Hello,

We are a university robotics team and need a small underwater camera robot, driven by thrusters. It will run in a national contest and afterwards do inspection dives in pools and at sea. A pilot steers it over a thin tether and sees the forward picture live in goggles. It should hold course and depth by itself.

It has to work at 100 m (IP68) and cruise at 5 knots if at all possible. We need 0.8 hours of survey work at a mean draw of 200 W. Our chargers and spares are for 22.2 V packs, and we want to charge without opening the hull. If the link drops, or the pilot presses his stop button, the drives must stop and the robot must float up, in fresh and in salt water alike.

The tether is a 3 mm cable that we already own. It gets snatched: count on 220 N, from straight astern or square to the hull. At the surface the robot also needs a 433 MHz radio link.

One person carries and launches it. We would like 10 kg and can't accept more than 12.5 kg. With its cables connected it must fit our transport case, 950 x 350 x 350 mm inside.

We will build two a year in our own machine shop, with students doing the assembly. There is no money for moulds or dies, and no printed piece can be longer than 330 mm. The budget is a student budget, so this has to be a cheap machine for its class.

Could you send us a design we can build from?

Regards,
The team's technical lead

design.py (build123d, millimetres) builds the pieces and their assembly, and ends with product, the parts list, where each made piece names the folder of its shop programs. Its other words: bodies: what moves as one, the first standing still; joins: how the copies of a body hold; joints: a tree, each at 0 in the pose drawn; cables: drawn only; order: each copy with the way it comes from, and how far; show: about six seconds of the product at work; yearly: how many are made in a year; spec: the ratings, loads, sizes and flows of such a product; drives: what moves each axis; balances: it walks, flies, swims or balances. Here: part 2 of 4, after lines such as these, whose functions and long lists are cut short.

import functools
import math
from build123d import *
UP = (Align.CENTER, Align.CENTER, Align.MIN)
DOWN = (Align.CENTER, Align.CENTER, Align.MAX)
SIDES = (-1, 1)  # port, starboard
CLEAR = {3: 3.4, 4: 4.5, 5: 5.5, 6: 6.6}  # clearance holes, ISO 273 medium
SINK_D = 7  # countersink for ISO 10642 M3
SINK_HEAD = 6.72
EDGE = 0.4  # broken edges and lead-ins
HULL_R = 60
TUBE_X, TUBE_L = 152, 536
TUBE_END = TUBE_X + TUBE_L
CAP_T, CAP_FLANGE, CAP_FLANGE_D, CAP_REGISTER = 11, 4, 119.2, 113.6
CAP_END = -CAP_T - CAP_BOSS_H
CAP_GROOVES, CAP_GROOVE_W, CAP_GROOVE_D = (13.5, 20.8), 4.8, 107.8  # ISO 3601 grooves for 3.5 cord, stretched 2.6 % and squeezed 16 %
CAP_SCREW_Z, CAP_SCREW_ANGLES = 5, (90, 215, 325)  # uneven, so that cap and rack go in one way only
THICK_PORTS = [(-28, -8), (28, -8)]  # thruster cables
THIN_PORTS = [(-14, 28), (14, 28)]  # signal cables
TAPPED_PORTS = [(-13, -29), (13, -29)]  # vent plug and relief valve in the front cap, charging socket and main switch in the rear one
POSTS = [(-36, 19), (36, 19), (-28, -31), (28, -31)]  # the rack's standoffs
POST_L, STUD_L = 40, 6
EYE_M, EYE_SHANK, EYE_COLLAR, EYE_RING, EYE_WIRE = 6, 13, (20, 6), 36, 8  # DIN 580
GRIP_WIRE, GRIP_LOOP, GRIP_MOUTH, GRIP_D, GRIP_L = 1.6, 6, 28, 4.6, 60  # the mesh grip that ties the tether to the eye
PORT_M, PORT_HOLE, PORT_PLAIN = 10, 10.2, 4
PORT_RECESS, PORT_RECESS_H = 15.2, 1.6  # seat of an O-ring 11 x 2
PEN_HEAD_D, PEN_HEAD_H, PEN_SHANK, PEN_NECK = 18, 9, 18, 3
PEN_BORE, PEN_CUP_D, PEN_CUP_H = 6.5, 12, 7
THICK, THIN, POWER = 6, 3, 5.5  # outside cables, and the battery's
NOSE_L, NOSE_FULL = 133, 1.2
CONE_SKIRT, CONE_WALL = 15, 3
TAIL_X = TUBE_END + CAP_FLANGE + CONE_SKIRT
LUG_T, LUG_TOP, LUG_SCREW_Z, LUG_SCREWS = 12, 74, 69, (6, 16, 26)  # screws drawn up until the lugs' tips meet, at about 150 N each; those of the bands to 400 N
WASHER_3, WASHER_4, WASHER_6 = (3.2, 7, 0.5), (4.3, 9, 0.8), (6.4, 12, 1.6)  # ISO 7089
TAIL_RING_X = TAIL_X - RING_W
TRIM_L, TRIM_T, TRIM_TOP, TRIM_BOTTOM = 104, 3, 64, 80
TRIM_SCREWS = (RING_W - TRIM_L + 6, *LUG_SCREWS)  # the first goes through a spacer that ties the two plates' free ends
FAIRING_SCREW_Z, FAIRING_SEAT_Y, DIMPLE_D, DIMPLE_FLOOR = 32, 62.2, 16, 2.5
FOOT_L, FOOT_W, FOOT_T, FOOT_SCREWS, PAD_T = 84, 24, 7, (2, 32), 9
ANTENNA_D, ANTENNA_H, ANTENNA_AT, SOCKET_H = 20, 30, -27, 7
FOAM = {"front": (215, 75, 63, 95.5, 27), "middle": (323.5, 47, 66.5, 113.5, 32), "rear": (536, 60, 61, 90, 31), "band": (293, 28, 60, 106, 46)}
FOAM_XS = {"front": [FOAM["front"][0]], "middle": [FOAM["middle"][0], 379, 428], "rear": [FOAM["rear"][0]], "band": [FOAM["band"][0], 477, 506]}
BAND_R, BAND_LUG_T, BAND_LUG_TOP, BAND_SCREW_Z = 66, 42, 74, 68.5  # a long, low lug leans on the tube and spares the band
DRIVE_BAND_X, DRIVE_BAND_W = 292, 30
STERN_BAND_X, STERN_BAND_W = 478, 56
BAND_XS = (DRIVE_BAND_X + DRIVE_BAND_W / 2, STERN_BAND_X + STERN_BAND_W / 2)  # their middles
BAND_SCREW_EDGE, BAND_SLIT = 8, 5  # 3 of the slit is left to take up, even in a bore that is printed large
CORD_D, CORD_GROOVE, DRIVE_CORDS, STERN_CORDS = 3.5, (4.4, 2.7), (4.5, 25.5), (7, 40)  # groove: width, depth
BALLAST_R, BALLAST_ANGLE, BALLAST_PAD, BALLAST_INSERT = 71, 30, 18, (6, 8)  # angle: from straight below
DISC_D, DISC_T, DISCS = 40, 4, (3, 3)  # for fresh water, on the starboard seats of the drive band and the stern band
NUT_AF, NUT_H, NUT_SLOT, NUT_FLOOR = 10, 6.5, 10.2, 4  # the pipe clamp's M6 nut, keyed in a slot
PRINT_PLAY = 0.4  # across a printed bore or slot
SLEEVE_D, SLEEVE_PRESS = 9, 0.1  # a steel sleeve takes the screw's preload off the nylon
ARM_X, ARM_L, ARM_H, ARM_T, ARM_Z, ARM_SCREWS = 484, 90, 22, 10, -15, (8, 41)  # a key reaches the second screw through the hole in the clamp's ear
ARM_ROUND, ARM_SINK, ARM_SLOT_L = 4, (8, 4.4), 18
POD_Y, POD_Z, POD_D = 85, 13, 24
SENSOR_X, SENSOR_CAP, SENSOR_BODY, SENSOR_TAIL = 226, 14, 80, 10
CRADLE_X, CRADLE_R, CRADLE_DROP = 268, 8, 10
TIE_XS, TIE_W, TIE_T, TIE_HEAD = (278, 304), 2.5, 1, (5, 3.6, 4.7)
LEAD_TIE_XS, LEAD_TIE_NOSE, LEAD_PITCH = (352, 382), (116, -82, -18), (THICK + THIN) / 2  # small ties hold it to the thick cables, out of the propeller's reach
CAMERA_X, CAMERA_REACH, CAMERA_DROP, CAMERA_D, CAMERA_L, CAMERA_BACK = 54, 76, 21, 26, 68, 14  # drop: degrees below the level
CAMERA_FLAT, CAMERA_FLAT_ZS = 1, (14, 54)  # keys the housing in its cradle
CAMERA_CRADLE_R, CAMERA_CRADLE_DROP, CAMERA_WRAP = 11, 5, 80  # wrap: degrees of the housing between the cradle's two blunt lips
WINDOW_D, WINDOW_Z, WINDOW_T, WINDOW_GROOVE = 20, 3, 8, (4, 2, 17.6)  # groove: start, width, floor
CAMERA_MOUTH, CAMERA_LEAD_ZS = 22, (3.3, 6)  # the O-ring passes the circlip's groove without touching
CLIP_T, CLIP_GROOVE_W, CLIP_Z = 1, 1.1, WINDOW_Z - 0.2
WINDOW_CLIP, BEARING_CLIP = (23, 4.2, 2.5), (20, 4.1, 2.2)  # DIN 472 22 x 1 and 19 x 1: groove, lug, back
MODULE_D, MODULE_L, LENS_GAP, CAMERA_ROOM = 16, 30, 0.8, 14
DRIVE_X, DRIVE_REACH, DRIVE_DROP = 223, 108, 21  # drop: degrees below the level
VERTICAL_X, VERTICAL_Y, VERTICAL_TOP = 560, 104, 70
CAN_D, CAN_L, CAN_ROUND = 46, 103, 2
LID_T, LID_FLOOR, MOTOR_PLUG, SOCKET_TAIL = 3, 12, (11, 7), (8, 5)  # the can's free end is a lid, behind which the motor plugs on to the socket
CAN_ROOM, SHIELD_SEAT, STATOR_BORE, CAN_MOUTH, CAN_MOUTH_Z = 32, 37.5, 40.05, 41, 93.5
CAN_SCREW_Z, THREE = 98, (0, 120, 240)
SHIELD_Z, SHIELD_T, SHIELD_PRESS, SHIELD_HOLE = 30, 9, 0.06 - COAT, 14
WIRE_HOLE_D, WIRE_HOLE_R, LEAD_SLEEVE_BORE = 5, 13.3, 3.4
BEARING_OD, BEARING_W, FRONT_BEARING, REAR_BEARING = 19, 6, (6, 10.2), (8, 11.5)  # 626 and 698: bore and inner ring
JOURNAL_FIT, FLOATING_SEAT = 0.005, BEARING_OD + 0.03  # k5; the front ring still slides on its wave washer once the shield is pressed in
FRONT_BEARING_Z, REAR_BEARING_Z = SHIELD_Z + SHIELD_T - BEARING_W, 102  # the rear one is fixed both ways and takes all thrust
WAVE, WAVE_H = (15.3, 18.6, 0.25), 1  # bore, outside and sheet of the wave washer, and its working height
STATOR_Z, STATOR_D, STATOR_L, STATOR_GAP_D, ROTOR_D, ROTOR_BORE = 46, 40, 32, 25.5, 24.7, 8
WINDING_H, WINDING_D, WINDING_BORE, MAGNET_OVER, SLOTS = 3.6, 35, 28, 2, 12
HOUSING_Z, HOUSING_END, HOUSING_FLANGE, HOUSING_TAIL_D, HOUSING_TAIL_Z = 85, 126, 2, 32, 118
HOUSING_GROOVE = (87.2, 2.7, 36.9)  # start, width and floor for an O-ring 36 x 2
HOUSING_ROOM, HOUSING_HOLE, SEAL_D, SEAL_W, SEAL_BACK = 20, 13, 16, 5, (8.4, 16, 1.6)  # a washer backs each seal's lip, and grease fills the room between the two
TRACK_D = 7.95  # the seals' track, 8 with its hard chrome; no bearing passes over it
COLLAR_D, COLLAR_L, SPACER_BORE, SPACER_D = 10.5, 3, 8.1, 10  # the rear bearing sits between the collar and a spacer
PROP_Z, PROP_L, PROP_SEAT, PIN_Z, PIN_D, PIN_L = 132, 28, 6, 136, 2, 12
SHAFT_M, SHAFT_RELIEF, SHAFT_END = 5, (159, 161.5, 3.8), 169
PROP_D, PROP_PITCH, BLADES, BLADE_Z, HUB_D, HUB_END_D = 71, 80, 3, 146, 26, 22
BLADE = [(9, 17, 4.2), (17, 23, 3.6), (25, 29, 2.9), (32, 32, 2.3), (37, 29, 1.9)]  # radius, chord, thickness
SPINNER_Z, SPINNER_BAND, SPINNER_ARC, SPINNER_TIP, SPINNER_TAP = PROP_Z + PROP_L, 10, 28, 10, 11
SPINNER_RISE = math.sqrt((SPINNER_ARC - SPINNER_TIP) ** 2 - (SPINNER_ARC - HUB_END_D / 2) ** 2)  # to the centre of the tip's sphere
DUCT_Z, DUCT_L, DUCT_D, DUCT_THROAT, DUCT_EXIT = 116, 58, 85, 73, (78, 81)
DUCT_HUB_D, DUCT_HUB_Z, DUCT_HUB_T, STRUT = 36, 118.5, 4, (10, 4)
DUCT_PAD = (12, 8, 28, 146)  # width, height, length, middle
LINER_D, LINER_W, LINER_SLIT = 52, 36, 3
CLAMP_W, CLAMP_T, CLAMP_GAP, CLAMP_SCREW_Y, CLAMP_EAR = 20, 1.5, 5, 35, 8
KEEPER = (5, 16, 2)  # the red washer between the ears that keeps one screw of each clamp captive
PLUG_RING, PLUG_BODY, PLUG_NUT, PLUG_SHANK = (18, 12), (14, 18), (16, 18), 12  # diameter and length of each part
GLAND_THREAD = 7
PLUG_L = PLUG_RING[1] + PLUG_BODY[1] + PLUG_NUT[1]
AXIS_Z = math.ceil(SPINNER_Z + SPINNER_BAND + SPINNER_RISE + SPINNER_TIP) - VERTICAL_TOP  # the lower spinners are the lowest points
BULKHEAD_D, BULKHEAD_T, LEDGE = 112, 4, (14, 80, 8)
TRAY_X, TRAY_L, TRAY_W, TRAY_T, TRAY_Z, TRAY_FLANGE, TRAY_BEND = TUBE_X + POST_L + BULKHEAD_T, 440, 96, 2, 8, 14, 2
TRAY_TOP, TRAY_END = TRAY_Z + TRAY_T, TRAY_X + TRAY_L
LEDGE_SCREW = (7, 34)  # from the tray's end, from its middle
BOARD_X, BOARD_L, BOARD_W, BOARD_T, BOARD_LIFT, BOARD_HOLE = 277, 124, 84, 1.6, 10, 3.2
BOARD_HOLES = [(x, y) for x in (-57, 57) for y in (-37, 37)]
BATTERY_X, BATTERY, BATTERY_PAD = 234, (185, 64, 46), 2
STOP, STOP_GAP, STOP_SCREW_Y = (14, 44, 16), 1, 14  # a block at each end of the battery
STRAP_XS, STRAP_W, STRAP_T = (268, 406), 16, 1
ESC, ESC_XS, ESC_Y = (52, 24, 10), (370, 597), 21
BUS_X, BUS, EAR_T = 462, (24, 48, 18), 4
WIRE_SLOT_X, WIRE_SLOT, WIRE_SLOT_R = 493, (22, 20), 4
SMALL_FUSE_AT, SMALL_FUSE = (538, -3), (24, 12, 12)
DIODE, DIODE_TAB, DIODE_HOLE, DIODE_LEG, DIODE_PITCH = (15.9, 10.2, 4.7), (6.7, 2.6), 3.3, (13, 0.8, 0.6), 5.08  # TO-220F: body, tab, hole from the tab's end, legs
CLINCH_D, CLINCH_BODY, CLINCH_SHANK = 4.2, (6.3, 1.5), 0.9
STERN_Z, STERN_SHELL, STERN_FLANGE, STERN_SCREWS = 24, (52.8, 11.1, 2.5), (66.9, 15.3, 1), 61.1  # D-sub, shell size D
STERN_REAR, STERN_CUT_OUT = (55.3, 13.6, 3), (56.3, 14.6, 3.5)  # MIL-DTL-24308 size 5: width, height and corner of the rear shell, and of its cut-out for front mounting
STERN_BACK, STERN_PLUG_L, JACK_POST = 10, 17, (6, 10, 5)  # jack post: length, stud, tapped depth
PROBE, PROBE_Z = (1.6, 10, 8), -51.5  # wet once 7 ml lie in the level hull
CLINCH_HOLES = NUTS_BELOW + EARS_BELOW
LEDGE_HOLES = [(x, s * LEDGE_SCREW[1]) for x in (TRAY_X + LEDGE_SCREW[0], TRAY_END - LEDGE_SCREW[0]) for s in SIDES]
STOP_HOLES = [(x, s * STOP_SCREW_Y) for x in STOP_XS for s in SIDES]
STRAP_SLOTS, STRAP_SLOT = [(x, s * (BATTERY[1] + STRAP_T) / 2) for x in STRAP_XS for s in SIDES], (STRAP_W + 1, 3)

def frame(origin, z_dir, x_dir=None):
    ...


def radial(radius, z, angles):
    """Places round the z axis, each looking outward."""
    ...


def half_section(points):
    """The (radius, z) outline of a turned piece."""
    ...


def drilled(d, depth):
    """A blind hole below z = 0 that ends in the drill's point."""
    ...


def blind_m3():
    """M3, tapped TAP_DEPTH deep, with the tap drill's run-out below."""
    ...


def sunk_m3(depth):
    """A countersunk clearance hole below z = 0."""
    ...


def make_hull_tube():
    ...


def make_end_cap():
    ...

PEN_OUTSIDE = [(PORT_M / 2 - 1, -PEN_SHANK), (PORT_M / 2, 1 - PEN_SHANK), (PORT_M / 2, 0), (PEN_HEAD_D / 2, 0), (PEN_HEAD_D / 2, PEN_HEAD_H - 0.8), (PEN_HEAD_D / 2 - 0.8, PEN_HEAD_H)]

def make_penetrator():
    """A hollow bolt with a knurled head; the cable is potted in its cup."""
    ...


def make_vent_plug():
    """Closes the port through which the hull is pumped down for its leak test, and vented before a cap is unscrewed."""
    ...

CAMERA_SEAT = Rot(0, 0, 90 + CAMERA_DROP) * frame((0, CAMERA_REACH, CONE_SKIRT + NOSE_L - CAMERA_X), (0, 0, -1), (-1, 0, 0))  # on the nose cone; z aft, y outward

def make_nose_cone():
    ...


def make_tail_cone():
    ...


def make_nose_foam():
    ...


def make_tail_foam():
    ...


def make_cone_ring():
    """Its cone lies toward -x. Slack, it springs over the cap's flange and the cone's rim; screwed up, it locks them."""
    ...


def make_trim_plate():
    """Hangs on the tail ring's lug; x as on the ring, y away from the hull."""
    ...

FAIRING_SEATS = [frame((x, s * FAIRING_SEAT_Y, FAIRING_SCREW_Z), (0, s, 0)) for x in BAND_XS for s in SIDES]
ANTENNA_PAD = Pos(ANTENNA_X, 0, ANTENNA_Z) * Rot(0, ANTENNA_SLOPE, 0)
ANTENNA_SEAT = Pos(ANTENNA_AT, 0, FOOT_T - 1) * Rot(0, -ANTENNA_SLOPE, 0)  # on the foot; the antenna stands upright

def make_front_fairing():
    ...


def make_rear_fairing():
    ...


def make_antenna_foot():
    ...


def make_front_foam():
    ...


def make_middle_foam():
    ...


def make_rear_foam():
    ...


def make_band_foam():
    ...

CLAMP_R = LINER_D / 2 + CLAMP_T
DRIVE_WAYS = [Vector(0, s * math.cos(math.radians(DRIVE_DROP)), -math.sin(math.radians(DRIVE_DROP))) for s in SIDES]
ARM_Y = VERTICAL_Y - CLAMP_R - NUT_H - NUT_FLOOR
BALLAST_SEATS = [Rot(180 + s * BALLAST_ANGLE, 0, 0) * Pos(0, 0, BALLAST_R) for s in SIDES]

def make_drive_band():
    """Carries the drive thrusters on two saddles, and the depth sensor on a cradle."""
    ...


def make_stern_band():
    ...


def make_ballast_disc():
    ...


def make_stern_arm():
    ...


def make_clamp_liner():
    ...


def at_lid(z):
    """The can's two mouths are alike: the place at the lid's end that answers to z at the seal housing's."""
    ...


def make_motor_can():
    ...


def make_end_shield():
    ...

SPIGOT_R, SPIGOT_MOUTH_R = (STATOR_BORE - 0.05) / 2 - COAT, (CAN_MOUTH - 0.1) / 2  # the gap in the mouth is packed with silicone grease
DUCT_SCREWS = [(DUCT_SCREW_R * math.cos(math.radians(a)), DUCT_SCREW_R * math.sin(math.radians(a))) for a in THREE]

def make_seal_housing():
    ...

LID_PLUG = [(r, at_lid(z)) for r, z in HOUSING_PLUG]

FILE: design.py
def make_can_lid():
    """Carries the connector's socket, and goes in without turning, so that the motor's leads aren't twisted."""
    with BuildPart() as lid:
        revolve(half_section([(0, 0), (CAN_D / 2, 0), *LID_PLUG[::-1], (CAN_ROOM / 2, LID_PLUG[0][1]), (CAN_ROOM / 2, LID_FLOOR), (0, LID_FLOOR)]), Axis.Z)
        fillet(lid.edges().sort_by(Axis.Z)[0], CAN_ROUND)
        with BuildSketch(Plane.XZ):
            with Locations((HOUSING_GROOVE[2] / 2, at_lid(HOUSING_GROOVE[0]))):
                Rectangle(5, HOUSING_GROOVE[1], align=(Align.MIN, Align.MAX))
        revolve(axis=Axis.Z, mode=Mode.SUBTRACT)
        Cylinder(PORT_M / 2, LID_FLOOR, align=UP, mode=Mode.SUBTRACT)
        Cylinder(PORT_RECESS / 2, PORT_RECESS_H, align=UP, mode=Mode.SUBTRACT)
        with Locations(*radial(SPIGOT_MOUTH_R, at_lid(CAN_SCREW_Z), THREE)):
            add(blind_m3(), mode=Mode.SUBTRACT)
    return lid.part


SPACER_Z, COLLAR_Z = STATOR_Z + STATOR_L + MAGNET_OVER, REAR_BEARING_Z + BEARING_W
FRONT_JOURNAL_R, REAR_JOURNAL_R = (FRONT_BEARING[0] + JOURNAL_FIT) / 2, (REAR_BEARING[0] + JOURNAL_FIT) / 2
ROTOR_SEAT_R, PROP_SEAT_R = (ROTOR_BORE - 0.04) / 2, (PROP_SEAT - 0.05) / 2  # the rear bearing slides over the rotor's seat
SHAFT_FORE = [(FRONT_JOURNAL_R - EDGE, FRONT_BEARING_Z), (FRONT_JOURNAL_R, FRONT_BEARING_Z + EDGE), (FRONT_JOURNAL_R, FRONT_BEARING_Z + BEARING_W), (ROTOR_SEAT_R - 0.2, FRONT_BEARING_Z + BEARING_W),
              (ROTOR_SEAT_R, FRONT_BEARING_Z + BEARING_W + 0.6), (ROTOR_SEAT_R, REAR_BEARING_Z - 1), (REAR_JOURNAL_R, REAR_BEARING_Z), (REAR_JOURNAL_R, COLLAR_Z), (COLLAR_D / 2, COLLAR_Z)]
SHAFT_AFT = [(SHAFT_M / 2 - 0.6, SHAFT_END), (SHAFT_M / 2, SHAFT_END - 0.6), (SHAFT_M / 2, SHAFT_RELIEF[0]), (PROP_SEAT_R, SHAFT_RELIEF[0] - 0.5), (PROP_SEAT_R, PROP_Z), (TRACK_D / 2 - 0.3, PROP_Z),
             (TRACK_D / 2, PROP_Z - 1), (TRACK_D / 2, COLLAR_Z + COLLAR_L), (COLLAR_D / 2, COLLAR_Z + COLLAR_L)]


def make_rotor_spacer():
    with BuildPart() as spacer:
        with Locations((0, 0, SPACER_Z)):
            Cylinder(SPACER_D / 2, REAR_BEARING_Z - SPACER_Z, align=UP)
            Cylinder(SPACER_BORE / 2, REAR_BEARING_Z - SPACER_Z, align=UP, mode=Mode.SUBTRACT)
    return spacer.part


def make_propeller_shaft():
    with BuildPart() as shaft:
        revolve(half_section([(0, FRONT_BEARING_Z), *SHAFT_FORE, *SHAFT_AFT[::-1], (0, SHAFT_END)]), Axis.Z)
        with BuildSketch(Plane.XZ):
            with Locations((SHAFT_RELIEF[2] / 2, SHAFT_RELIEF[0])):
                Rectangle(2, SHAFT_RELIEF[1] - SHAFT_RELIEF[0], align=Align.MIN)
        revolve(axis=Axis.Z, mode=Mode.SUBTRACT)
        with Locations((0, 0, PIN_Z)):
            Cylinder(PIN_D / 2, PIN_L, rotation=(0, 90, 0), mode=Mode.SUBTRACT)
    return shaft.part


def make_duct():
    """An accelerating nozzle on four struts, with two pads on its outside."""
    outer, throat, end = DUCT_D / 2, DUCT_THROAT / 2, DUCT_Z + DUCT_L
    hub_end = HOUSING_END + DUCT_HUB_T
    with BuildPart() as duct:
        with BuildSketch(Plane.XZ):
            with BuildLine():
                Line((throat, DUCT_Z + 18), (throat, end - 16))
                TangentArc((throat, end - 16), (DUCT_EXIT[0] / 2, end), tangent=(0, 1))
                Line((DUCT_EXIT[0] / 2, end), (DUCT_EXIT[1] / 2, end))
                Line((outer, DUCT_Z + 2), (outer, DUCT_Z + 14))
                TangentArc((outer, DUCT_Z + 14), (DUCT_EXIT[1] / 2, end), tangent=(0, 1))
                TangentArc((throat, DUCT_Z + 18), (outer - 3.5, DUCT_Z + 1.5), tangent=(0, -1))
                ThreePointArc((outer - 3.5, DUCT_Z + 1.5), (outer - 1.7, DUCT_Z), (outer, DUCT_Z + 2))
            make_face()
        revolve(axis=Axis.Z)
        revolve(half_section([(0, DUCT_HUB_Z), (DUCT_HUB_D / 2, DUCT_HUB_Z), (DUCT_HUB_D / 2, hub_end - 1.5), (DUCT_HUB_D / 2 - 1, hub_end), (0, hub_end)]), Axis.Z)
        for place in radial(DUCT_HUB_D / 2 - 1, DUCT_HUB_Z + STRUT[0] / 2 + 0.5, range(0, 360, 90)):
            with BuildSketch(place):
                Ellipse(STRUT[0] / 2, STRUT[1] / 2)
            extrude(amount=outer - DUCT_HUB_D / 2 - 1)
        with Locations(*radial(outer + DUCT_PAD[1] - 1, DUCT_PAD[3], (90, 270))):
            Box(DUCT_PAD[2], DUCT_PAD[0], DUCT_PAD[1] + 3, align=DOWN)
        with Locations((0, 0, HOUSING_END)):
            Cylinder((HOUSING_TAIL_D + PRINT_PLAY) / 2, HOUSING_END - DUCT_HUB_Z, align=DOWN, mode=Mode.SUBTRACT)
            Cylinder(REAR_BEARING[0] / 2 + 1, DUCT_HUB_T, align=UP, mode=Mode.SUBTRACT)  # this wall keeps the seals in
        with Locations(*[(x, y, hub_end) for x, y in DUCT_SCREWS]):
            add(sunk_m3(DUCT_HUB_T), mode=Mode.SUBTRACT)
    return duct.part


def propeller(hand):
    """Three blades of constant pitch, cropped to the duct; hand is 1 for right and -1 for left."""
    with BuildPart(mode=Mode.PRIVATE) as blade:
        for radius, chord, thick in BLADE:
            with BuildSketch(Plane((radius, 0, BLADE_Z), (0, 1, 0), (1, 0, 0))):
                Ellipse(chord / 2, thick / 2, rotation=hand * math.degrees(math.atan(PROP_PITCH / (2 * math.pi * radius))))
        loft()
        Cylinder(PROP_D / 2, 2 * SPINNER_Z, mode=Mode.INTERSECT)
    with BuildPart(mode=Mode.PRIVATE) as screw:
        with Locations((0, 0, PROP_Z)):
            Cone(HUB_D / 2, HUB_END_D / 2, PROP_L, align=UP)
        with PolarLocations(0, BLADES):
            add(blade.part)
        with Locations((0, 0, PROP_Z)):
            Cylinder(PROP_SEAT / 2 + 0.15, PROP_L, align=UP, mode=Mode.SUBTRACT)
            Cylinder((WASHER_6[1] + PRINT_PLAY) / 2, WASHER_6[2], align=UP, mode=Mode.SUBTRACT)  # a washer spreads the shoulder's load
            Box(PIN_L + 1, PIN_D + PRINT_PLAY, PIN_Z - PROP_Z + PIN_D / 2 + PRINT_PLAY, align=UP, mode=Mode.SUBTRACT)  # takes the drive pin and keeps it in
    return screw.part


def make_right_propeller():
    with BuildPart() as screw:
        add(propeller(1))
    return screw.part


def make_left_propeller():
    with BuildPart() as screw:
        add(propeller(-1))
    return screw.part


SPINNER_FOOT = (HUB_END_D / 2, SPINNER_Z + SPINNER_BAND)
SPINNER_BLEND = (SPINNER_TIP * (SPINNER_ARC - HUB_END_D / 2) / (SPINNER_ARC - SPINNER_TIP), SPINNER_FOOT[1] + SPINNER_RISE * SPINNER_ARC / (SPINNER_ARC - SPINNER_TIP))
SPINNER_END = SPINNER_FOOT[1] + SPINNER_RISE + SPINNER_TIP
SPANNER_HOLE = (3, 4)


def make_spinner():
    """The propeller's nut, tightened by a pin spanner."""
    with BuildPart() as spinner:
        with BuildSketch(Plane.XZ):
            with BuildLine():
                Polyline((0, SPINNER_END), (0, SPINNER_Z), (HUB_END_D / 2, SPINNER_Z), SPINNER_FOOT)
                RadiusArc(SPINNER_FOOT, SPINNER_BLEND, -SPINNER_ARC)
                RadiusArc(SPINNER_BLEND, (0, SPINNER_END), -SPINNER_TIP)
            make_face()
        revolve(axis=Axis.Z)
        with Locations(frame((0, 0, SPINNER_Z), (0, 0, -1))):
            Cylinder(SHAFT_M / 2, SPINNER_TAP, align=DOWN, mode=Mode.SUBTRACT)
            add(drilled(4.2, SPINNER_TAP + 2), mode=Mode.SUBTRACT)
        with Locations(*radial(HUB_END_D / 2, SPINNER_Z + SPINNER_BAND / 2, (0, 180))):
            add(drilled(*SPANNER_HOLE), mode=Mode.SUBTRACT)
    return spinner.part


# ---------------------------------------------------------------- camera

MODULE_Z = WINDOW_Z + WINDOW_T
CAMERA_INSIDE = [(CAMERA_MOUTH / 2 + 0.2, 0), (CAMERA_MOUTH / 2, 0.2), (CAMERA_MOUTH / 2, CAMERA_LEAD_ZS[0]), (WINDOW_D / 2, CAMERA_LEAD_ZS[1]), (WINDOW_D / 2, MODULE_Z),
                 (MODULE_D / 2 + 0.1, MODULE_Z), (MODULE_D / 2 + 0.1, MODULE_Z + MODULE_L + LENS_GAP), (CAMERA_ROOM / 2, MODULE_Z + MODULE_L + LENS_GAP)]


def make_camera_housing():
    with BuildPart() as housing:
        Cylinder(CAMERA_D / 2, CAMERA_L, align=UP)
        chamfer(housing.edges().filter_by(GeomType.CIRCLE), EDGE)
        revolve(half_section([(0, 0), *CAMERA_INSIDE, (CAMERA_ROOM / 2, CAMERA_L - CAMERA_BACK), (0, CAMERA_L - CAMERA_BACK)]), Axis.Z, mode=Mode.SUBTRACT)
        with Locations((0, 0, CLIP_Z)):
            Cylinder(WINDOW_CLIP[0] / 2, CLIP_GROOVE_W, align=DOWN, mode=Mode.SUBTRACT)
        with Locations((0, -CAMERA_D / 2, CAMERA_FLAT_ZS[0])):
            Box(CAMERA_D, 2 * CAMERA_FLAT, CAMERA_FLAT_ZS[1] - CAMERA_FLAT_ZS[0], align=UP, mode=Mode.SUBTRACT)
        with Locations((0, 0, CAMERA_L)):
            Cylinder(PORT_M / 2, CAMERA_BACK, align=DOWN, mode=Mode.SUBTRACT)
            CounterBoreHole(PORT_HOLE / 2, PORT_RECESS / 2, PORT_RECESS_H, PORT_PLAIN)
    return housing.part


WINDOW_R = WINDOW_D / 2 - 0.05


def make_camera_window():
    with BuildPart() as window:
        Cylinder(WINDOW_R, WINDOW_T, align=UP)
        chamfer(window.edges().filter_by(GeomType.CIRCLE), EDGE)
        with BuildSketch(Plane.XZ):
            with Locations((WINDOW_GROOVE[2] / 2, WINDOW_GROOVE[0])):
                Rectangle(3, WINDOW_GROOVE[1], align=Align.MIN)
        revolve(axis=Axis.Z, mode=Mode.SUBTRACT)
    return window.part


# ---------------------------------------------------------------- equipment rack

def bulkhead():
    """A disc that slides in the tube, with a ledge for the tray; its top is toward +y."""
    depth, width, height = LEDGE
    with BuildPart(mode=Mode.PRIVATE) as disc:
        Cylinder(BULKHEAD_D / 2, BULKHEAD_T, align=UP)
        chamfer(disc.edges().filter_by(GeomType.CIRCLE), 0.8)
        with Locations((0, TRAY_Z - height / 2, BULKHEAD_T)):
            Box(width, height, depth, align=UP)
        with BuildSketch():
            with Locations((0, TRAY_Z - height - 13)):
                RectangleRounded(70, 22, 5)  # a way for air and leads below the tray
        extrude(amount=BULKHEAD_T, mode=Mode.SUBTRACT)
        with Locations(*[frame((s * LEDGE_SCREW[1], TRAY_Z, BULKHEAD_T + LEDGE_SCREW[0]), (0, 1, 0)) for s in SIDES]):
            Cylinder(2, height - 1.5, align=DOWN, mode=Mode.SUBTRACT)  # for M3 inserts
    return disc.part


def make_fore_bulkhead():
    with BuildPart() as disc:
        add(bulkhead())
        with BuildSketch():
            with Locations((0, TRAY_Z + 17)):
                RectangleRounded(58, 32, 5)  # the front cap's cables pass here
            with Locations(*POSTS):
                Circle(CLEAR[3] / 2 + 0.1)
        extrude(amount=BULKHEAD_T, mode=Mode.SUBTRACT)
    return disc.part


def d_shape(width, height, corner):
    """The outline of a D-sub shell, its long side toward -y."""
    flank = 80
    with BuildSketch(mode=Mode.PRIVATE) as shape:
        Trapezoid(width + 2 * corner * (1 / math.tan(math.radians(flank / 2)) - 1), height, flank)
        fillet(shape.vertices(), corner)
    return shape.sketch


def make_aft_bulkhead():
    """Carries the socket for all leads of the rear cap."""
    with BuildPart() as disc:
        add(bulkhead())
        with BuildSketch():
            with Locations((0, STERN_Z)):
                add(d_shape(*STERN_CUT_OUT))
            with Locations(*[(s * STERN_SCREWS / 2, STERN_Z) for s in SIDES]):
                Circle(CLEAR[3] / 2)
        extrude(amount=BULKHEAD_T, mode=Mode.SUBTRACT)
    return disc.part


def make_tray():
    """A shallow channel that spreads the speed controllers' heat; z = 0 is the underside of its web."""
    with BuildPart() as tray:
        with BuildSketch(Plane.YZ.offset(TRAY_X)):
            with Locations((0, TRAY_T)):
                RectangleRounded(TRAY_W, 40, TRAY_BEND + TRAY_T, align=(Align.CENTER, Align.MAX))
            RectangleRounded(TRAY_W - 2 * TRAY_T, 40, TRAY_BEND, align=(Align.CENTER, Align.MAX), mode=Mode.SUBTRACT)
            with Locations((0, TRAY_T - TRAY_FLANGE)):
                Rectangle(2 * TRAY_W, 40, align=(Align.CENTER, Align.MAX), mode=Mode.SUBTRACT)
        extrude(amount=TRAY_L)
        with BuildSketch():
            with Locations(*LEDGE_HOLES, *STOP_HOLES):
                Circle(CLEAR[3] / 2)
            with Locations(*CLINCH_HOLES):
                Circle(CLINCH_D / 2)
            with Locations(*STRAP_SLOTS):
                SlotOverall(*STRAP_SLOT)
            with Locations((WIRE_SLOT_X, 0)):
                RectangleRounded(*WIRE_SLOT, WIRE_SLOT_R)
        extrude(amount=TRAY_T, mode=Mode.SUBTRACT)
    return tray.part


def make_battery_stop():
    with BuildPart() as stop:
        Box(*STOP, align=UP)
        fillet(stop.edges().filter_by(Axis.Z) + stop.edges().group_by(Axis.Z)[-1], 2)  # no edge meets the pack
        with Locations(*[(0, s * STOP_SCREW_Y, STOP[2]) for s in SIDES]):
            Hole(CLEAR[3] / 2 + 0.1)
    return stop.part


def make_control_board():
    with BuildPart() as board:
        with BuildSketch():
            Rectangle(BOARD_L, BOARD_W)
            with Locations(*BOARD_HOLES):
                Circle(BOARD_HOLE / 2, mode=Mode.SUBTRACT)
        extrude(amount=BOARD_T)
    return board.part


# ---------------------------------------------------------------- bought parts

def ring(bore, outside, height, z=0):
    with BuildPart() as part:
        revolve(half_section([(bore / 2, z), (outside / 2, z), (outside / 2, z + height), (bore / 2, z + height)]), Axis.Z)
    return part.part


def potting(cable):
    """Fills a penetrator's cup and bore round its cable."""
    floor = PEN_HEAD_H - PEN_CUP_H
    with BuildPart() as resin:
        revolve(half_section([(cable / 2, -PEN_SHANK), (PEN_BORE / 2, -PEN_SHANK), (PEN_BORE / 2, floor), (PEN_CUP_D / 2, floor), (PEN_CUP_D / 2, PEN_HEAD_H), (cable / 2, PEN_HEAD_H)]), Axis.Z)
    return resin.part


def o_ring(bore, cord):
    with BuildPart() as part:
        Torus((bore + cord) / 2, cord / 2)
    return part.part


def make_band_cord():
    """Lies on the floor of its groove and ends at the band's slit; drawn round, as it is before the tube squeezes it."""
    with BuildPart() as cord:
        Torus(HULL_R + CORD_GROOVE[1] - CORD_D / 2, CORD_D / 2)
        with Locations((0, HULL_R)):
            Box(BAND_SLIT + 2, HULL_R, 2 * CORD_D, mode=Mode.SUBTRACT)
    return cord.part


def screw(style, m, length):
    """ISO 4762 "cap", ISO 7380 "button", ISO 7045 "pan" or ISO 10642 "sunk"."""
    d, h, key = {("cap", 3): (5.5, 3, 2.5), ("cap", 4): (7, 4, 3), ("button", 3): (5.7, 1.65, 2), ("button", 4): (7.6, 2.2, 2.5),
                 ("button", 5): (9.5, 2.75, 3), ("button", 6): (10.5, 3.3, 4), ("pan", 5): (9.5, 3.7, 0), ("sunk", 3): (SINK_HEAD, 1.86, 2)}[style, m]
    head = {"cap": [(m / 2, 0), (d / 2, 0), (d / 2, 0.9 * h), (0.45 * d, h), (0, h)],
            "button": [(m / 2, 0), (d / 2, 0), (d / 2, 0.15 * h), (0.4 * d, 0.65 * h), (0.24 * d, h), (0, h)],
            "pan": [(m / 2, 0), (d / 2, 0), (d / 2, 0.45 * h), (0.43 * d, 0.8 * h), (0.3 * d, h), (0, h)],
            "sunk": [(m / 2, -h), (d / 2, 0), (0, 0)]}[style]
    with BuildPart() as part:
        revolve(half_section([(0, -length), (0.38 * m, -length), (m / 2, 0.12 * m - length), *head]), Axis.Z)
        with BuildSketch(Plane.XY.offset(head[-1][1])):
            if key:
                RegularPolygon(key / 2, 6, major_radius=False)
            else:
                Rectangle(m, m / 5)
                Rectangle(m / 5, m)
        extrude(amount=-0.55 * h, mode=Mode.SUBTRACT)
    return part.part


def nut(m, flats, height, locking=0):
    with BuildPart() as part:
        with BuildSketch():
            RegularPolygon(flats / 2, 6, major_radius=False)
        extrude(amount=height)
        if locking:
            Cylinder(0.47 * flats, locking, align=UP)
        Hole(m / 2)
    return part.part


def standoff(length, stud=STUD_L, tapped=STUD_L):
    with BuildPart() as part:
        with BuildSketch():
            RegularPolygon(5.5 / 2, 6, major_radius=False)
        extrude(amount=length)
        Cylinder(1.5, stud, align=DOWN)
        with Locations((0, 0, length)):
            Hole(1.5, tapped)
    return part.part


def bearing_ring(bore, race, inner):
    with BuildPart() as part:
        add(ring(bore, race, BEARING_W) if inner else ring(race + 0.1, BEARING_OD, BEARING_W))
        with Locations((0, 0, BEARING_W / 2)):
            Torus(race / 2 - 0.5, 1.1 if inner else 1.13, mode=Mode.ADD if inner else Mode.SUBTRACT)
        chamfer([e for e in part.edges().filter_by(GeomType.CIRCLE) if round(2 * e.radius, 2) in (bore, BEARING_OD)], 0.3)
    return part.part


def make_wave_washer():
    """Three waves, at their working height."""
    bore, outside, sheet = WAVE
    rise, turns = (WAVE_H - sheet) / 2, [math.radians(a) for a in range(0, 360, 10)]
    rim = lambda d: Edge.make_spline([(d / 2 * math.cos(a), d / 2 * math.sin(a), rise + rise * math.cos(3 * a)) for a in turns], periodic=True)
    with BuildPart() as washer:
        extrude(Face.make_surface_from_curves(rim(bore), rim(outside)), amount=sheet, dir=(0, 0, 1))
    return washer.part


def circlip(groove, lug, back):
    """DIN 472, sprung into its groove; it thins toward its lugs."""
    outer, gap, hole = groove / 2, 5, 2
    reach, across = outer - lug + hole, gap / 2 + hole
    turn = math.asin(across / reach)
    with BuildPart() as clip:
        with BuildSketch():
            Circle(outer + back)
            with Locations((0, -0.2 * back)):
                Circle(outer - 0.8 * back, mode=Mode.SUBTRACT)
            with Locations(Rot(0, 0, math.degrees(turn)) * Pos(-gap / 4, -outer)):
                Rectangle(2 * hole + gap / 2, 2 * lug)
            mirror(about=Plane.YZ)
            Circle(outer, mode=Mode.INTERSECT)
            Rectangle(gap, groove, align=(Align.CENTER, Align.MAX), mode=Mode.SUBTRACT)
            with Locations(*[(s * across, -reach * math.cos(turn)) for s in SIDES]):
                Circle(hole / 2, mode=Mode.SUBTRACT)  # for the pliers
        extrude(amount=CLIP_T)
    return clip.part


def stator_slots():
    with BuildSketch(Plane.XY.offset(STATOR_Z), mode=Mode.PRIVATE) as slots:
        with PolarLocations((WINDING_D + WINDING_BORE) / 4, SLOTS):
            RectangleRounded(3, 4.6, 0.8)
    return slots.sketch


def make_stator_stack():
    with BuildPart() as stack:
        add(ring(STATOR_GAP_D, STATOR_D, STATOR_L, STATOR_Z))
        extrude(stator_slots(), STATOR_L, mode=Mode.SUBTRACT)
        with Locations((0, 0, STATOR_Z)):
            with PolarLocations(STATOR_GAP_D / 2, SLOTS):
                Box(4, 1.2, STATOR_L, align=UP, mode=Mode.SUBTRACT)  # slot mouths
    return stack.part


def make_stator_winding():
    """The copper in the slots, and the coils' heads at both ends of the stack."""
    with BuildPart() as coils:
        for z in (STATOR_Z - WINDING_H, STATOR_Z + STATOR_L):
            add(ring(WINDING_BORE, WINDING_D, WINDING_H, z))
        chamfer([edge for k in (0, -1) for edge in coils.edges().group_by(Axis.Z)[k]], 1)
        with Locations((0, 0, STATOR_Z - WINDING_H), (0, 0, STATOR_Z + STATOR_L + WINDING_H)):
            with PolarLocations((WINDING_D + WINDING_BORE) / 4, SLOTS):
                Box(6, 0.8, 1.5 * WINDING_H, mode=Mode.SUBTRACT)  # between the coils
        extrude(stator_slots(), STATOR_L)
    return coils.part


def make_motor_rotor():
    with BuildPart() as rotor:
        add(ring(ROTOR_BORE, ROTOR_D, STATOR_L + 2 * MAGNET_OVER, STATOR_Z - MAGNET_OVER))
        with Locations((0, 0, STATOR_Z - MAGNET_OVER)):
            with PolarLocations(ROTOR_D / 2, 14):
                Box(4, 0.5, STATOR_L + 2 * MAGNET_OVER, align=UP, mode=Mode.SUBTRACT)  # between the magnets
    return rotor.part


def make_shaft_seal():
    """Its open side, at +z, faces the water, which presses the lip on."""
    r, outer = REAR_BEARING[0] / 2 - 0.2, SEAL_D / 2 + 0.1  # as sold: the lip grips the shaft, the jacket the bore
    with BuildPart() as seal:
        revolve(half_section([(r + 0.8, 0), (outer, 0), (outer, SEAL_W), (outer - 1, SEAL_W), (outer - 1, 1.6), (r + 1.4, 1.6), (r + 1, SEAL_W - 0.6), (r, SEAL_W - 0.6), (r, SEAL_W - 1.6)]), Axis.Z)
    return seal.part


def socket_tail():
    """A flat keys the motor's plug."""
    with BuildSketch(Plane.XY.offset(-PLUG_SHANK), mode=Mode.PRIVATE) as tail:
        Circle(SOCKET_TAIL[0] / 2)
        with Locations((0, SOCKET_TAIL[0] / 2)):
            Rectangle(SOCKET_TAIL[0], 2, mode=Mode.SUBTRACT)
    return tail.sketch


def make_socket():
    """The connector's panel part, with its blue coupling ring."""
    d, length = PLUG_RING
    with BuildPart() as socket:
        Cylinder(d / 2, length, align=UP)
        chamfer(socket.edges().sort_by(Axis.Z)[-1], 1)
        with Locations((0, 0, 4)):
            with PolarLocations(d / 2, 10):
                Box(1.2, 2, length, align=UP, mode=Mode.SUBTRACT)  # grip
        Cylinder(PORT_M / 2, PLUG_SHANK, align=DOWN)
        extrude(socket_tail(), SOCKET_TAIL[1], dir=(0, 0, -1))
    return socket.part


def make_motor_plug():
    """Ends the motor's three leads."""
    with BuildPart() as plug:
        with Locations((0, 0, -PLUG_SHANK)):
            Cylinder(MOTOR_PLUG[0] / 2, MOTOR_PLUG[1], align=DOWN)
        extrude(socket_tail(), SOCKET_TAIL[1], dir=(0, 0, -1), mode=Mode.SUBTRACT)
    return plug.part


def make_plug_body():
    with BuildPart() as body:
        with Locations((0, 0, PLUG_RING[1])):
            Cylinder(PLUG_BODY[0] / 2, PLUG_BODY[1], align=UP)
            Cylinder(PORT_M / 2, PLUG_BODY[1] + GLAND_THREAD, align=UP)
    return body.part


def make_plug_nut():
    d, length = PLUG_NUT
    with BuildPart() as gland:
        revolve(half_section([(0, PLUG_L - length), (d / 2, PLUG_L - length), (d / 2, PLUG_L - 8), (THICK / 2 + 1.5, PLUG_L), (0, PLUG_L)]), Axis.Z)
        with Locations((0, 0, PLUG_L - length)):
            Cylinder(PORT_M / 2, GLAND_THREAD, align=UP, mode=Mode.SUBTRACT)
            with PolarLocations(d / 2, 8):
                Box(1.2, 2, length, align=UP, mode=Mode.SUBTRACT)  # grip
    return gland.part


def clamp_half():
    """Half a pipe clamp on the +x side of the z axis, with an ear toward +y and -y."""
    with BuildPart(mode=Mode.PRIVATE) as strap:
        with BuildSketch(Plane.YZ.offset(CLAMP_GAP / 2)):
            RectangleRounded(2 * (CLAMP_SCREW_Y + CLAMP_EAR), CLAMP_W, CLAMP_EAR)
            with Locations((-CLAMP_SCREW_Y, 0), (CLAMP_SCREW_Y, 0)):
                Circle(CLEAR[5] / 2, mode=Mode.SUBTRACT)
        extrude(amount=CLAMP_T)
        Cylinder(CLAMP_R, CLAMP_W)
        Cylinder(LINER_D / 2, CLAMP_W, mode=Mode.SUBTRACT)
        split(bisect_by=Plane.YZ.offset(CLAMP_GAP / 2))
    return strap.part


def make_inner_clamp():
    with BuildPart() as half:
        add(clamp_half())
        with BuildSketch(Plane.YZ.offset(CLAMP_R + NUT_H)):
            RegularPolygon(NUT_AF / 2, 6, major_radius=False)
        extrude(amount=-NUT_H - 1)  # the welded nut
        with Locations(Plane.YZ.offset(CLAMP_R + NUT_H)):
            Hole(3, NUT_H + CLAMP_T + 1)
    return half.part


def make_outer_clamp():
    with BuildPart() as half:
        add(clamp_half())
        with BuildSketch(Plane.XZ.rotated((0, 0, -75))):
            with Locations((CLAMP_R - 0.1, 0)):
                Ellipse(1.2, 4)
        revolve(axis=Axis.Z, revolution_arc=150)  # the stiffening bead
    return half.part

def make_depth_sensor():
    end = SENSOR_CAP + SENSOR_BODY
    with BuildPart() as body:
        revolve(half_section([(0, SENSOR_CAP), (POD_D / 2, SENSOR_CAP), (POD_D / 2, end), (POD_D / 2 - 1, end + 1), (POD_D / 2 - 1, end + SENSOR_TAIL - 1),
                              (POD_D / 2 - 2, end + SENSOR_TAIL), (THICK / 2 + 1.5, end + SENSOR_TAIL), (THICK / 2 + 1, end + 3 * SENSOR_TAIL / 2), (0, end + 3 * SENSOR_TAIL / 2)]), Axis.Z)
    return body.part


def make_sensor_cap():
    with BuildPart() as cap:
        Cylinder(POD_D / 2 - 0.5, SENSOR_CAP, align=UP)
        fillet(cap.edges().sort_by(Axis.Z)[0], 5)
        with Locations(*radial(POD_D / 2, SENSOR_CAP / 2, range(0, 360, 90))):
            Hole(1.25, 6)  # lets the water to the diaphragm
    return cap.part


def tie_outline(d, under_d, drop, grow):
    """The shape round a cylinder and the cradle or lead under it."""
    big, small = d / 2 + grow, under_d / 2 + grow
    sine = (big - small) / drop
    cosine = math.sqrt(1 - sine**2)
    with BuildSketch(mode=Mode.PRIVATE) as outline:
        Circle(big)
        with Locations((0, -drop)):
            Circle(small)
        Polygon((big * cosine, -big * sine), (-big * cosine, -big * sine), (-small * cosine, -drop - small * sine), (small * cosine, -drop - small * sine), align=None)
    return outline.sketch


def cable_tie(d, under_d, drop, head_y):
    with BuildPart() as tie:
        extrude(tie_outline(d, under_d, drop, TIE_T), TIE_W / 2, both=True)
        with Locations((0, head_y)):
            Box(*TIE_HEAD)
        extrude(tie_outline(d, under_d, drop, 0), TIE_W, both=True, mode=Mode.SUBTRACT)
    return tie.part


def make_camera_module():
    """Looks along +z."""
    with BuildPart() as module:
        revolve(half_section([(0, 0), (3, -0.5), (4.5, 0), (6, 0), (6, -8), (MODULE_D / 2, -8), (MODULE_D / 2, -MODULE_L), (0, -MODULE_L)]), Axis.Z)
    return module.part


def make_tether_eye():
    collar_d, collar_h = EYE_COLLAR
    with BuildPart() as eye:
        revolve(half_section([(0, -EYE_SHANK), (EYE_M / 2 - 0.6, -EYE_SHANK), (EYE_M / 2, 0.6 - EYE_SHANK), (EYE_M / 2, 0), (collar_d / 2, 0), (collar_d / 2, collar_h / 2),
                              (EYE_WIRE / 4, collar_h), (0, collar_h)]), Axis.Z)
        with Locations(Pos(0, 0, EYE_RING / 2) * Rot(0, 90, 0)):
            Torus((EYE_RING - EYE_WIRE) / 2, EYE_WIRE / 2)
    return eye.part


def make_tether_grip():
    """A wire loop and the mesh that closes on the tether as it is pulled; z = 0 is where the loop bears on the eye."""
    middle = GRIP_LOOP - GRIP_WIRE / 2
    with BuildPart() as grip:
        with BuildLine(Plane.XZ) as loop:
            bow = CenterArc((0, middle), GRIP_LOOP, 165, 210)
            for end, s in ((0, -1), (1, 1)):
                TangentArc(bow @ end, (s * (GRIP_D / 2 + 0.2), GRIP_MOUTH + 4), tangent=s * (bow % end))
        path = loop.wire()
        with BuildSketch(Plane(path @ 0, z_dir=path % 0)):
            Circle(GRIP_WIRE / 2)
        sweep(path=path)
        add(ring(THIN, GRIP_D, GRIP_L, GRIP_MOUTH))
    return grip.part


def make_antenna():
    with BuildPart() as antenna:
        Cylinder(ANTENNA_D / 2, ANTENNA_H, align=UP)
        fillet(antenna.edges().sort_by(Axis.Z)[-1], 3)
    return antenna.part


def port_body():
    """The shank and hexagon of a unit that screws into a tapped port."""
    with BuildPart(mode=Mode.PRIVATE) as body:
        revolve(half_section([(0, -PEN_SHANK), *PEN_OUTSIDE[:3], (0, 0)]), Axis.Z)
        with BuildSketch():
            RegularPolygon(PEN_HEAD_D / 2, 6, major_radius=False, rotation=30)
        extrude(amount=PEN_HEAD_H)
    return body.part


def make_main_switch():
    with BuildPart() as switch:
        add(port_body())
        with Locations((0, 0, PEN_HEAD_H)):
            Cylinder(7, 4, align=UP)
            Box(4, 16, 14, align=UP)  # its knob
    return switch.part


def make_charging_socket():
    with BuildPart() as socket:
        add(port_body())
        with Locations((0, 0, PEN_HEAD_H)):
            Cylinder(8, 16, align=UP)  # its sealing cap
        chamfer(socket.edges().sort_by(Axis.Z)[-1], 1)
        with Locations((0, 0, PEN_HEAD_H + 4)):
            with PolarLocations(8, 10):
                Box(1.2, 2, 16, align=UP, mode=Mode.SUBTRACT)  # grip
    return socket.part


def make_relief_valve():
    with BuildPart() as valve:
        add(port_body())
        with Locations((0, 0, PEN_HEAD_H)):
            Cylinder(8, 8, align=UP)
        with Locations(*radial(8, PEN_HEAD_H + 4, range(0, 360, 90))):
            Hole(1.5, 3)  # outlets
        with Locations((0, 0, -PEN_SHANK)):
            Cylinder(2.5, PEN_SHANK, align=UP, mode=Mode.SUBTRACT)  # inlet, up to the poppet
    return valve.part


def case(size):
    with BuildPart() as part:
        Box(*size, align=UP)
        fillet(part.edges().filter_by(Axis.Z), min(size) / 5)
    return part.part


def eared_case(size, along_y=False):
    """A case with a screw ear at each end."""
    length, width = (size[1], size[0]) if along_y else size[:2]
    with BuildPart() as part:
        add(case(size))
        with BuildSketch():
            SlotOverall(length + 19, min(width, 10), rotation=90 * along_y)
            with PolarLocations(length / 2 + 5, 2, 90 * along_y):
                Circle(CLEAR[3] / 2, mode=Mode.SUBTRACT)
        extrude(amount=EAR_T)
    return part.part


def d_sub(back, face, flange_z):
    """Half the connector: the rear shell from its potted back to the flange, and the shroud from there to the mating face."""
    with BuildPart(mode=Mode.PRIVATE) as half:
        for shell, end in ((STERN_REAR, back), (STERN_SHELL, face)):
            with BuildSketch(Plane.XY.offset(flange_z)):
                add(d_shape(*shell))
            extrude(amount=end - flange_z)
        with BuildSketch(Plane.XY.offset(flange_z)):
            RectangleRounded(*STERN_FLANGE[:2], 1)
            with GridLocations(STERN_SCREWS, 0, 2, 1):
                Circle(1.6, mode=Mode.SUBTRACT)
        extrude(amount=STERN_FLANGE[2])
    return half.part


def make_blocking_diode():
    """Fully insulated, with its screw hole at the origin and its legs toward -x."""
    with BuildPart() as diode:
        with Locations((DIODE_HOLE, 0)):
            Box(*DIODE, align=(Align.MAX, Align.CENTER, Align.MIN))
        with Locations((DIODE_HOLE, 0, DIODE_TAB[1])):
            Box(DIODE_TAB[0], *DIODE[1:], align=(Align.MAX, Align.CENTER, Align.MIN), mode=Mode.SUBTRACT)
        with Locations(*[(DIODE_HOLE - DIODE[0], s * DIODE_PITCH / 2, DIODE_TAB[1]) for s in SIDES]):
            Box(*DIODE_LEG, align=(Align.MAX, Align.CENTER, Align.MIN))
        Hole(1.6)
    return diode.part


def make_clinch_nut():
    with BuildPart() as clinch:
        add(ring(3, *CLINCH_BODY))
        add(ring(3, CLINCH_D, CLINCH_SHANK, -CLINCH_SHANK))
    return clinch.part


def make_slot_grommet():
    length, width = WIRE_SLOT
    with BuildPart() as grommet:
        for grow, z, height in ((2, -1, 1), (0, 0, TRAY_T), (2, TRAY_T, 1)):
            with BuildSketch(Plane.XY.offset(z)):
                RectangleRounded(length + 2 * grow, width + 2 * grow, WIRE_SLOT_R + grow)
                RectangleRounded(length - 2, width - 2, WIRE_SLOT_R - 1, mode=Mode.SUBTRACT)
            extrude(amount=height)
    return grommet.part


def make_battery_strap():
    height = BATTERY[2] + BATTERY_PAD + TRAY_T
    with BuildPart() as strap:
        with BuildSketch(Plane.YZ):
            with Locations((0, TRAY_T - height / 2)):
                RectangleRounded(BATTERY[1] + 2 * STRAP_T, height + 2 * STRAP_T, STRAP_T)
                Rectangle(BATTERY[1], height, mode=Mode.SUBTRACT)
        extrude(amount=STRAP_W / 2, both=True)
    return strap.part


# ---------------------------------------------------------------- places

HULL = Pos(0, 0, AXIS_Z)
aft = lambda x, y=0, z=0: HULL * frame((x, y, z), (1, 0, 0), (0, 1, 0))  # z aft, y up
fore = lambda x, y=0, z=0: HULL * frame((x, y, z), (-1, 0, 0), (0, -1, 0))  # z forward, y up
across = lambda x, y, z, s: HULL * frame((x, y, z), (0, s, 0), (1, 0, 0))
FLIP = Rot(180, 0, 0)
along = lambda z: Pos(0, 0, z)

CAPS = [aft(TUBE_X), fore(TUBE_END)]
RINGS = [HULL * Pos(NOSE_L, 0, 0), HULL * Pos(TAIL_X, 0, 0) * Rot(0, 180, 0)]
BULKHEADS = [aft(TRAY_X - BULKHEAD_T), fore(TRAY_END + BULKHEAD_T)]
THRUSTERS = [*[HULL * frame(Vector(DRIVE_X, 0, 0) + way * DRIVE_REACH, (1, 0, 0), -way) for way in DRIVE_WAYS],
             *[HULL * frame((VERTICAL_X, s * VERTICAL_Y, VERTICAL_TOP), (0, 0, -1), (0, -s, 0)) for s in SIDES]]
THRUSTER_NAMES = ["port drive", "starboard drive", "port vertical", "starboard vertical"]
CLAMPS = [t * along(z) for t, z in zip(THRUSTERS, [DRIVE_BAND_X + DRIVE_BAND_W / 2 - DRIVE_X] * 2 + [VERTICAL_TOP - ARM_Z] * 2)]
SADDLES = [c * frame((CLAMP_R + NUT_H + NUT_FLOOR, 0, 0), (1, 0, 0)) for c in CLAMPS]
ARMS = [across(ARM_X, s * ARM_Y, ARM_Z, s) for s in SIDES]
NOSE = fore(NOSE_L + CONE_SKIRT)
CAMERA = NOSE * CAMERA_SEAT
CAP_PORTS = [cap * Pos(x, y, -CAP_T) * FLIP for cap in CAPS for x, y in THICK_PORTS + THIN_PORTS]
PENETRATORS = [*CAP_PORTS, CAMERA * along(CAMERA_L)]
THICK_POTS, THIN_POTS = (1, 2, 5, 6, 8), (3, 4, 7, 9)  # which penetrators take which cable
SERVICE_PORTS = [cap * Pos(x, y, -CAP_T) * FLIP for cap in CAPS for x, y in TAPPED_PORTS]
SERVICE_UNITS = ["Vent plug-1", "Relief valve-1", "Charging socket-1", "Main switch-1"]
EYE = CAPS[1] * along(CAP_END) * FLIP
PORTS = [*PENETRATORS, *SERVICE_PORTS, *[t * FLIP for t in THRUSTERS]]
BAND_SCREW_XS = [x + k for x, w in ((DRIVE_BAND_X, DRIVE_BAND_W), (STERN_BAND_X, STERN_BAND_W)) for k in (BAND_SCREW_EDGE, w - BAND_SCREW_EDGE)]
BALLAST = [HULL * Pos(x, 0, 0) * seat for x in BAND_XS for seat in BALLAST_SEATS]
STACKS = list(zip(BALLAST[1::2], DISCS))
LEAD_TIES = [*[aft(x, -POD_Y, POD_Z) * Rot(0, 0, 90) for x in LEAD_TIE_XS], HULL * frame(LEAD_TIE_NOSE, (0, 3, 4), (1, 0, 0))]
RING_SCREW_XS = [NOSE_L + x for x in LUG_SCREWS], [TAIL_RING_X + x for x in TRIM_SCREWS]
SINK = (SINK_D - SINK_HEAD) / 2  # countersunk heads lie this far under the face
ON_TRAY, UNDER_TRAY = HULL * along(TRAY_TOP), HULL * along(TRAY_Z)
BATTERY_BED = UNDER_TRAY * Pos(BATTERY_X + BATTERY[0] / 2, 0) * FLIP
STERN = aft(TRAY_END + BULKHEAD_T, 0, STERN_Z)
CAN_SEAL_Z = HOUSING_GROOVE[0] + HOUSING_GROOVE[1] / 2
ESC_PLACES = [(x, s * ESC_Y) for x in ESC_XS for s in SIDES]

if __name__ == "__main__":
    tube, cap, penetrator, ring_piece, arm, liner = make_hull_tube(), make_end_cap(), make_penetrator(), make_cone_ring(), make_stern_arm(), make_clamp_liner()
    can, shield, housing, shaft, duct, spinner = make_motor_can(), make_end_shield(), make_seal_housing(), make_propeller_shaft(), make_duct(), make_spinner()
    right, left, clinch_nut, middle_foam, trim = make_right_propeller(), make_left_propeller(), make_clinch_nut(), make_middle_foam(), make_trim_plate()
    stack, winding, rotor, seal = make_stator_stack(), make_stator_winding(), make_motor_rotor(), make_shaft_seal()
    socket, plug_body, plug_nut, inner_clamp, outer_clamp = make_socket(), make_plug_body(), make_plug_nut(), make_inner_clamp(), make_outer_clamp()
    front_inner, front_outer, rear_inner, rear_outer = [bearing_ring(*bearing, inner) for bearing in (FRONT_BEARING, REAR_BEARING) for inner in (True, False)]
    lid, motor_plug, spacer, wave, bearing_clip, seal_back = make_can_lid(), make_motor_plug(), make_rotor_spacer(), make_wave_washer(), circlip(*BEARING_CLIP), ring(*SEAL_BACK)
    disc, band_foam, battery_stop, washer_3, washer_4 = make_ballast_disc(), make_band_foam(), make_battery_stop(), ring(*WASHER_3), ring(*WASHER_4)
    cap_ring, port_ring, housing_ring = o_ring(CAP_GROOVE_D, 3.5), o_ring(11, 2), o_ring(36.5, 2)
    thick_pot, thin_pot, cord, keeper, small_fuse = potting(THICK), potting(THIN), make_band_cord(), ring(*KEEPER), eared_case(SMALL_FUSE)
    sunk_8, sunk_10, button_5, button_6, button_8, button_12, button_25 = screw("sunk", 3, 8), screw("sunk", 3, 10), *[screw("button", 3, length) for length in (5, 6, 8, 12, 25)]
    cap_18, cap_25, arm_screw, band_screw = screw("cap", 3, 18), screw("cap", 3, 25), screw("cap", 4, 10), screw("cap", 4, 50)
    fairing_screw, saddle_screw, clamp_screw, ballast_screw = screw("button", 4, 8), screw("button", 6, 12), screw("pan", 5, 16), screw("button", 5, 20)
    nut_3, nut_4, nut_5, nut_10 = nut(3, 5.5, 2.4, 4), nut(4, 7, 3.2, 5), nut(5, 8, 4.7, 6.2), nut(10, 16, 5)
    insert_3, insert_4, insert_5, pin = ring(3, 4, 5, -5), ring(4, 5, 6, -6), ring(5, *BALLAST_INSERT, -BALLAST_INSERT[1]), Solid.make_cylinder(PIN_D / 2, PIN_L)
    post, board_post, jack_post, strap, esc, probe = standoff(POST_L), standoff(BOARD_LIFT), standoff(*JACK_POST), make_battery_strap(), case(ESC), case(PROBE[::-1])
    tie, camera_tie = cable_tie(POD_D, 2 * CRADLE_R, CRADLE_DROP, -CRADLE_DROP - CRADLE_R - 2), cable_tie(CAMERA_D, 2 * CAMERA_CRADLE_R, CAMERA_CRADLE_DROP, CAMERA_D / 2 + 2)
    lead_tie = cable_tie(THICK, THIN, LEAD_PITCH, -LEAD_PITCH - THIN / 2 - 2)
    sleeve, washer, lead_sleeve = ring(CLEAR[6], SLEEVE_D, NUT_FLOOR), ring(*WASHER_6), ring(LEAD_SLEEVE_BORE, WIRE_HOLE_D, SHIELD_T, SHIELD_Z)
    assembly = Compound(children=[
        aft(TUBE_X) * tube,  # Hull tube-1
        *[c * cap for c in CAPS],  # End cap
        *[c * along(z + CAP_GROOVE_W / 2) * cap_ring for c in CAPS for z in CAP_GROOVES],  # Cap O-ring
        *[c * p * sunk_8 for c in CAPS for p in radial(HULL_R - SINK, CAP_SCREW_Z, CAP_SCREW_ANGLES)],  # Cap screw
        *[p * penetrator for p in PENETRATORS],  # Penetrator
        *[PENETRATORS[k - 1] * thick_pot for k in THICK_POTS],  # Thick cable potting
        *[PENETRATORS[k - 1] * thin_pot for k in THIN_POTS],  # Thin cable potting
        *[p * along(-CAP_T) * FLIP * nut_10 for p in CAP_PORTS],  # Penetrator nut
        *[p * along(-PORT_RECESS_H / 2) * port_ring for p in PORTS],  # Port O-ring
        SERVICE_PORTS[0] * make_vent_plug(),  # Vent plug-1
        SERVICE_PORTS[1] * make_relief_valve(),  # Relief valve-1
        SERVICE_PORTS[2] * make_charging_socket(),  # Charging socket-1
        SERVICE_PORTS[3] * make_main_switch(),  # Main switch-1
        *[p * along(-CAP_T) * FLIP * Rot(0, 0, 30) * nut_10 for p in SERVICE_PORTS[1:]],  # Port lock nut
        EYE * make_tether_eye(),  # Tether eye, thread lock-1
        EYE * along(EYE_RING - EYE_WIRE) * make_tether_grip(),  # Tether grip-1
        NOSE * make_nose_cone(),  # Nose cone-1
        aft(TAIL_X - CONE_SKIRT) * make_tail_cone(),  # Tail cone-1
        NOSE * make_nose_foam(),  # Nose foam-1
        aft(TAIL_X - CONE_SKIRT) * make_tail_foam(),  # Tail foam-1
        *[p * ring_piece for p in RINGS],  # Cone ring
        *[across(x, s * LUG_T / 2, LUG_SCREW_Z, s) * washer_3 for s in SIDES for x in RING_SCREW_XS[0]],  # Ring washer
        *[across(x, -LUG_T / 2 - WASHER_3[2], LUG_SCREW_Z, -1) * cap_18 for x in RING_SCREW_XS[0]],  # Nose ring screw
        *[across(x, -LUG_T / 2 - TRIM_T, -LUG_SCREW_Z, -1) * cap_25 for x in RING_SCREW_XS[1]],  # Tail ring screw
        *[across(x, LUG_T / 2 + t, z, 1) * nut_3 for xs, t, z in zip(RING_SCREW_XS, (WASHER_3[2], TRIM_T), (LUG_SCREW_Z, -LUG_SCREW_Z)) for x in xs],  # Ring nut
        *[across(TAIL_RING_X, y, 0, 1) * trim for y in (-LUG_T / 2 - TRIM_T, LUG_T / 2)],  # Trim plate
        across(RING_SCREW_XS[1][0], -LUG_T / 2, -LUG_SCREW_Z, 1) * ring(3.2, 8, LUG_T),  # Trim spacer-1
        HULL * make_front_fairing(),  # Front fairing-1
        HULL * make_rear_fairing(),  # Rear fairing-1
        *[HULL * p * along(DIMPLE_FLOOR) * fairing_screw for p in FAIRING_SEATS],  # Fairing screw, thread lock
        *[p * insert_4 for p in (*[HULL * q for q in FAIRING_SEATS], *[a * Pos(x, 0) for a in ARMS for x in ARM_SCREWS])],  # Band insert
        aft(FOAM["front"][0]) * make_front_foam(),  # Front foam-1
        *[aft(x) * middle_foam for x in FOAM_XS["middle"]],  # Middle foam
        aft(FOAM["rear"][0]) * make_rear_foam(),  # Rear foam-1
        *[aft(x) * band_foam for x in FOAM_XS["band"]],  # Band foam
        HULL * ANTENNA_PAD * make_antenna_foot(),  # Antenna foot-1
        HULL * ANTENNA_PAD * ANTENNA_SEAT * make_antenna(),  # Antenna-1
        *[HULL * ANTENNA_PAD * Pos(x, 0) * insert_3 for x in FOOT_SCREWS],  # Foot insert
        *[HULL * ANTENNA_PAD * Pos(x, 0, FOOT_T) * button_12 for x in FOOT_SCREWS],  # Foot screw
        HULL * Pos(DRIVE_BAND_X, 0, 0) * make_drive_band(),  # Drive band-1
        HULL * Pos(STERN_BAND_X, 0, 0) * make_stern_band(),  # Stern band-1
        *[aft(x + at) * cord for x, cords in ((DRIVE_BAND_X, DRIVE_CORDS), (STERN_BAND_X, STERN_CORDS)) for at in cords],  # Band cord
        *[across(x, s * BAND_LUG_T / 2, BAND_SCREW_Z, s) * washer_4 for s in SIDES for x in BAND_SCREW_XS],  # Band washer
        *[across(x, -BAND_LUG_T / 2 - WASHER_4[2], BAND_SCREW_Z, -1) * band_screw for x in BAND_SCREW_XS],  # Band screw
        *[across(x, BAND_LUG_T / 2 + WASHER_4[2], BAND_SCREW_Z, 1) * nut_4 for x in BAND_SCREW_XS],  # Band nut
        *[p * insert_5 for p in BALLAST],  # Ballast insert
        *[p * along(k * DISC_T) * disc for p, count in STACKS for k in range(count)],  # Ballast disc
        *[p * along(count * DISC_T) * ballast_screw for p, count in STACKS],  # Ballast screw, thread lock
        *[a * arm for a in ARMS],  # Stern arm
        *[a * Pos(x, 0, ARM_T - ARM_SINK[1]) * arm_screw for a in ARMS for x in ARM_SCREWS],  # Arm screw, thread lock
        *[c * inner_clamp for c in CLAMPS],  # Inner clamp
        *[c * Rot(0, 0, 180) * outer_clamp for c in CLAMPS],  # Outer clamp
        *[p * along(-NUT_FLOOR) * sleeve for p in SADDLES[:2]],  # Saddle sleeve
        *[p * washer for p in SADDLES],  # Saddle washer
        *[p * along(WASHER_6[2]) * saddle_screw for p in SADDLES],  # Saddle screw, thread lock
        *[c * frame((-CLAMP_GAP / 2 - CLAMP_T, s * CLAMP_SCREW_Y, 0), (-1, 0, 0)) * clamp_screw for c in CLAMPS for s in SIDES],  # Clamp screw
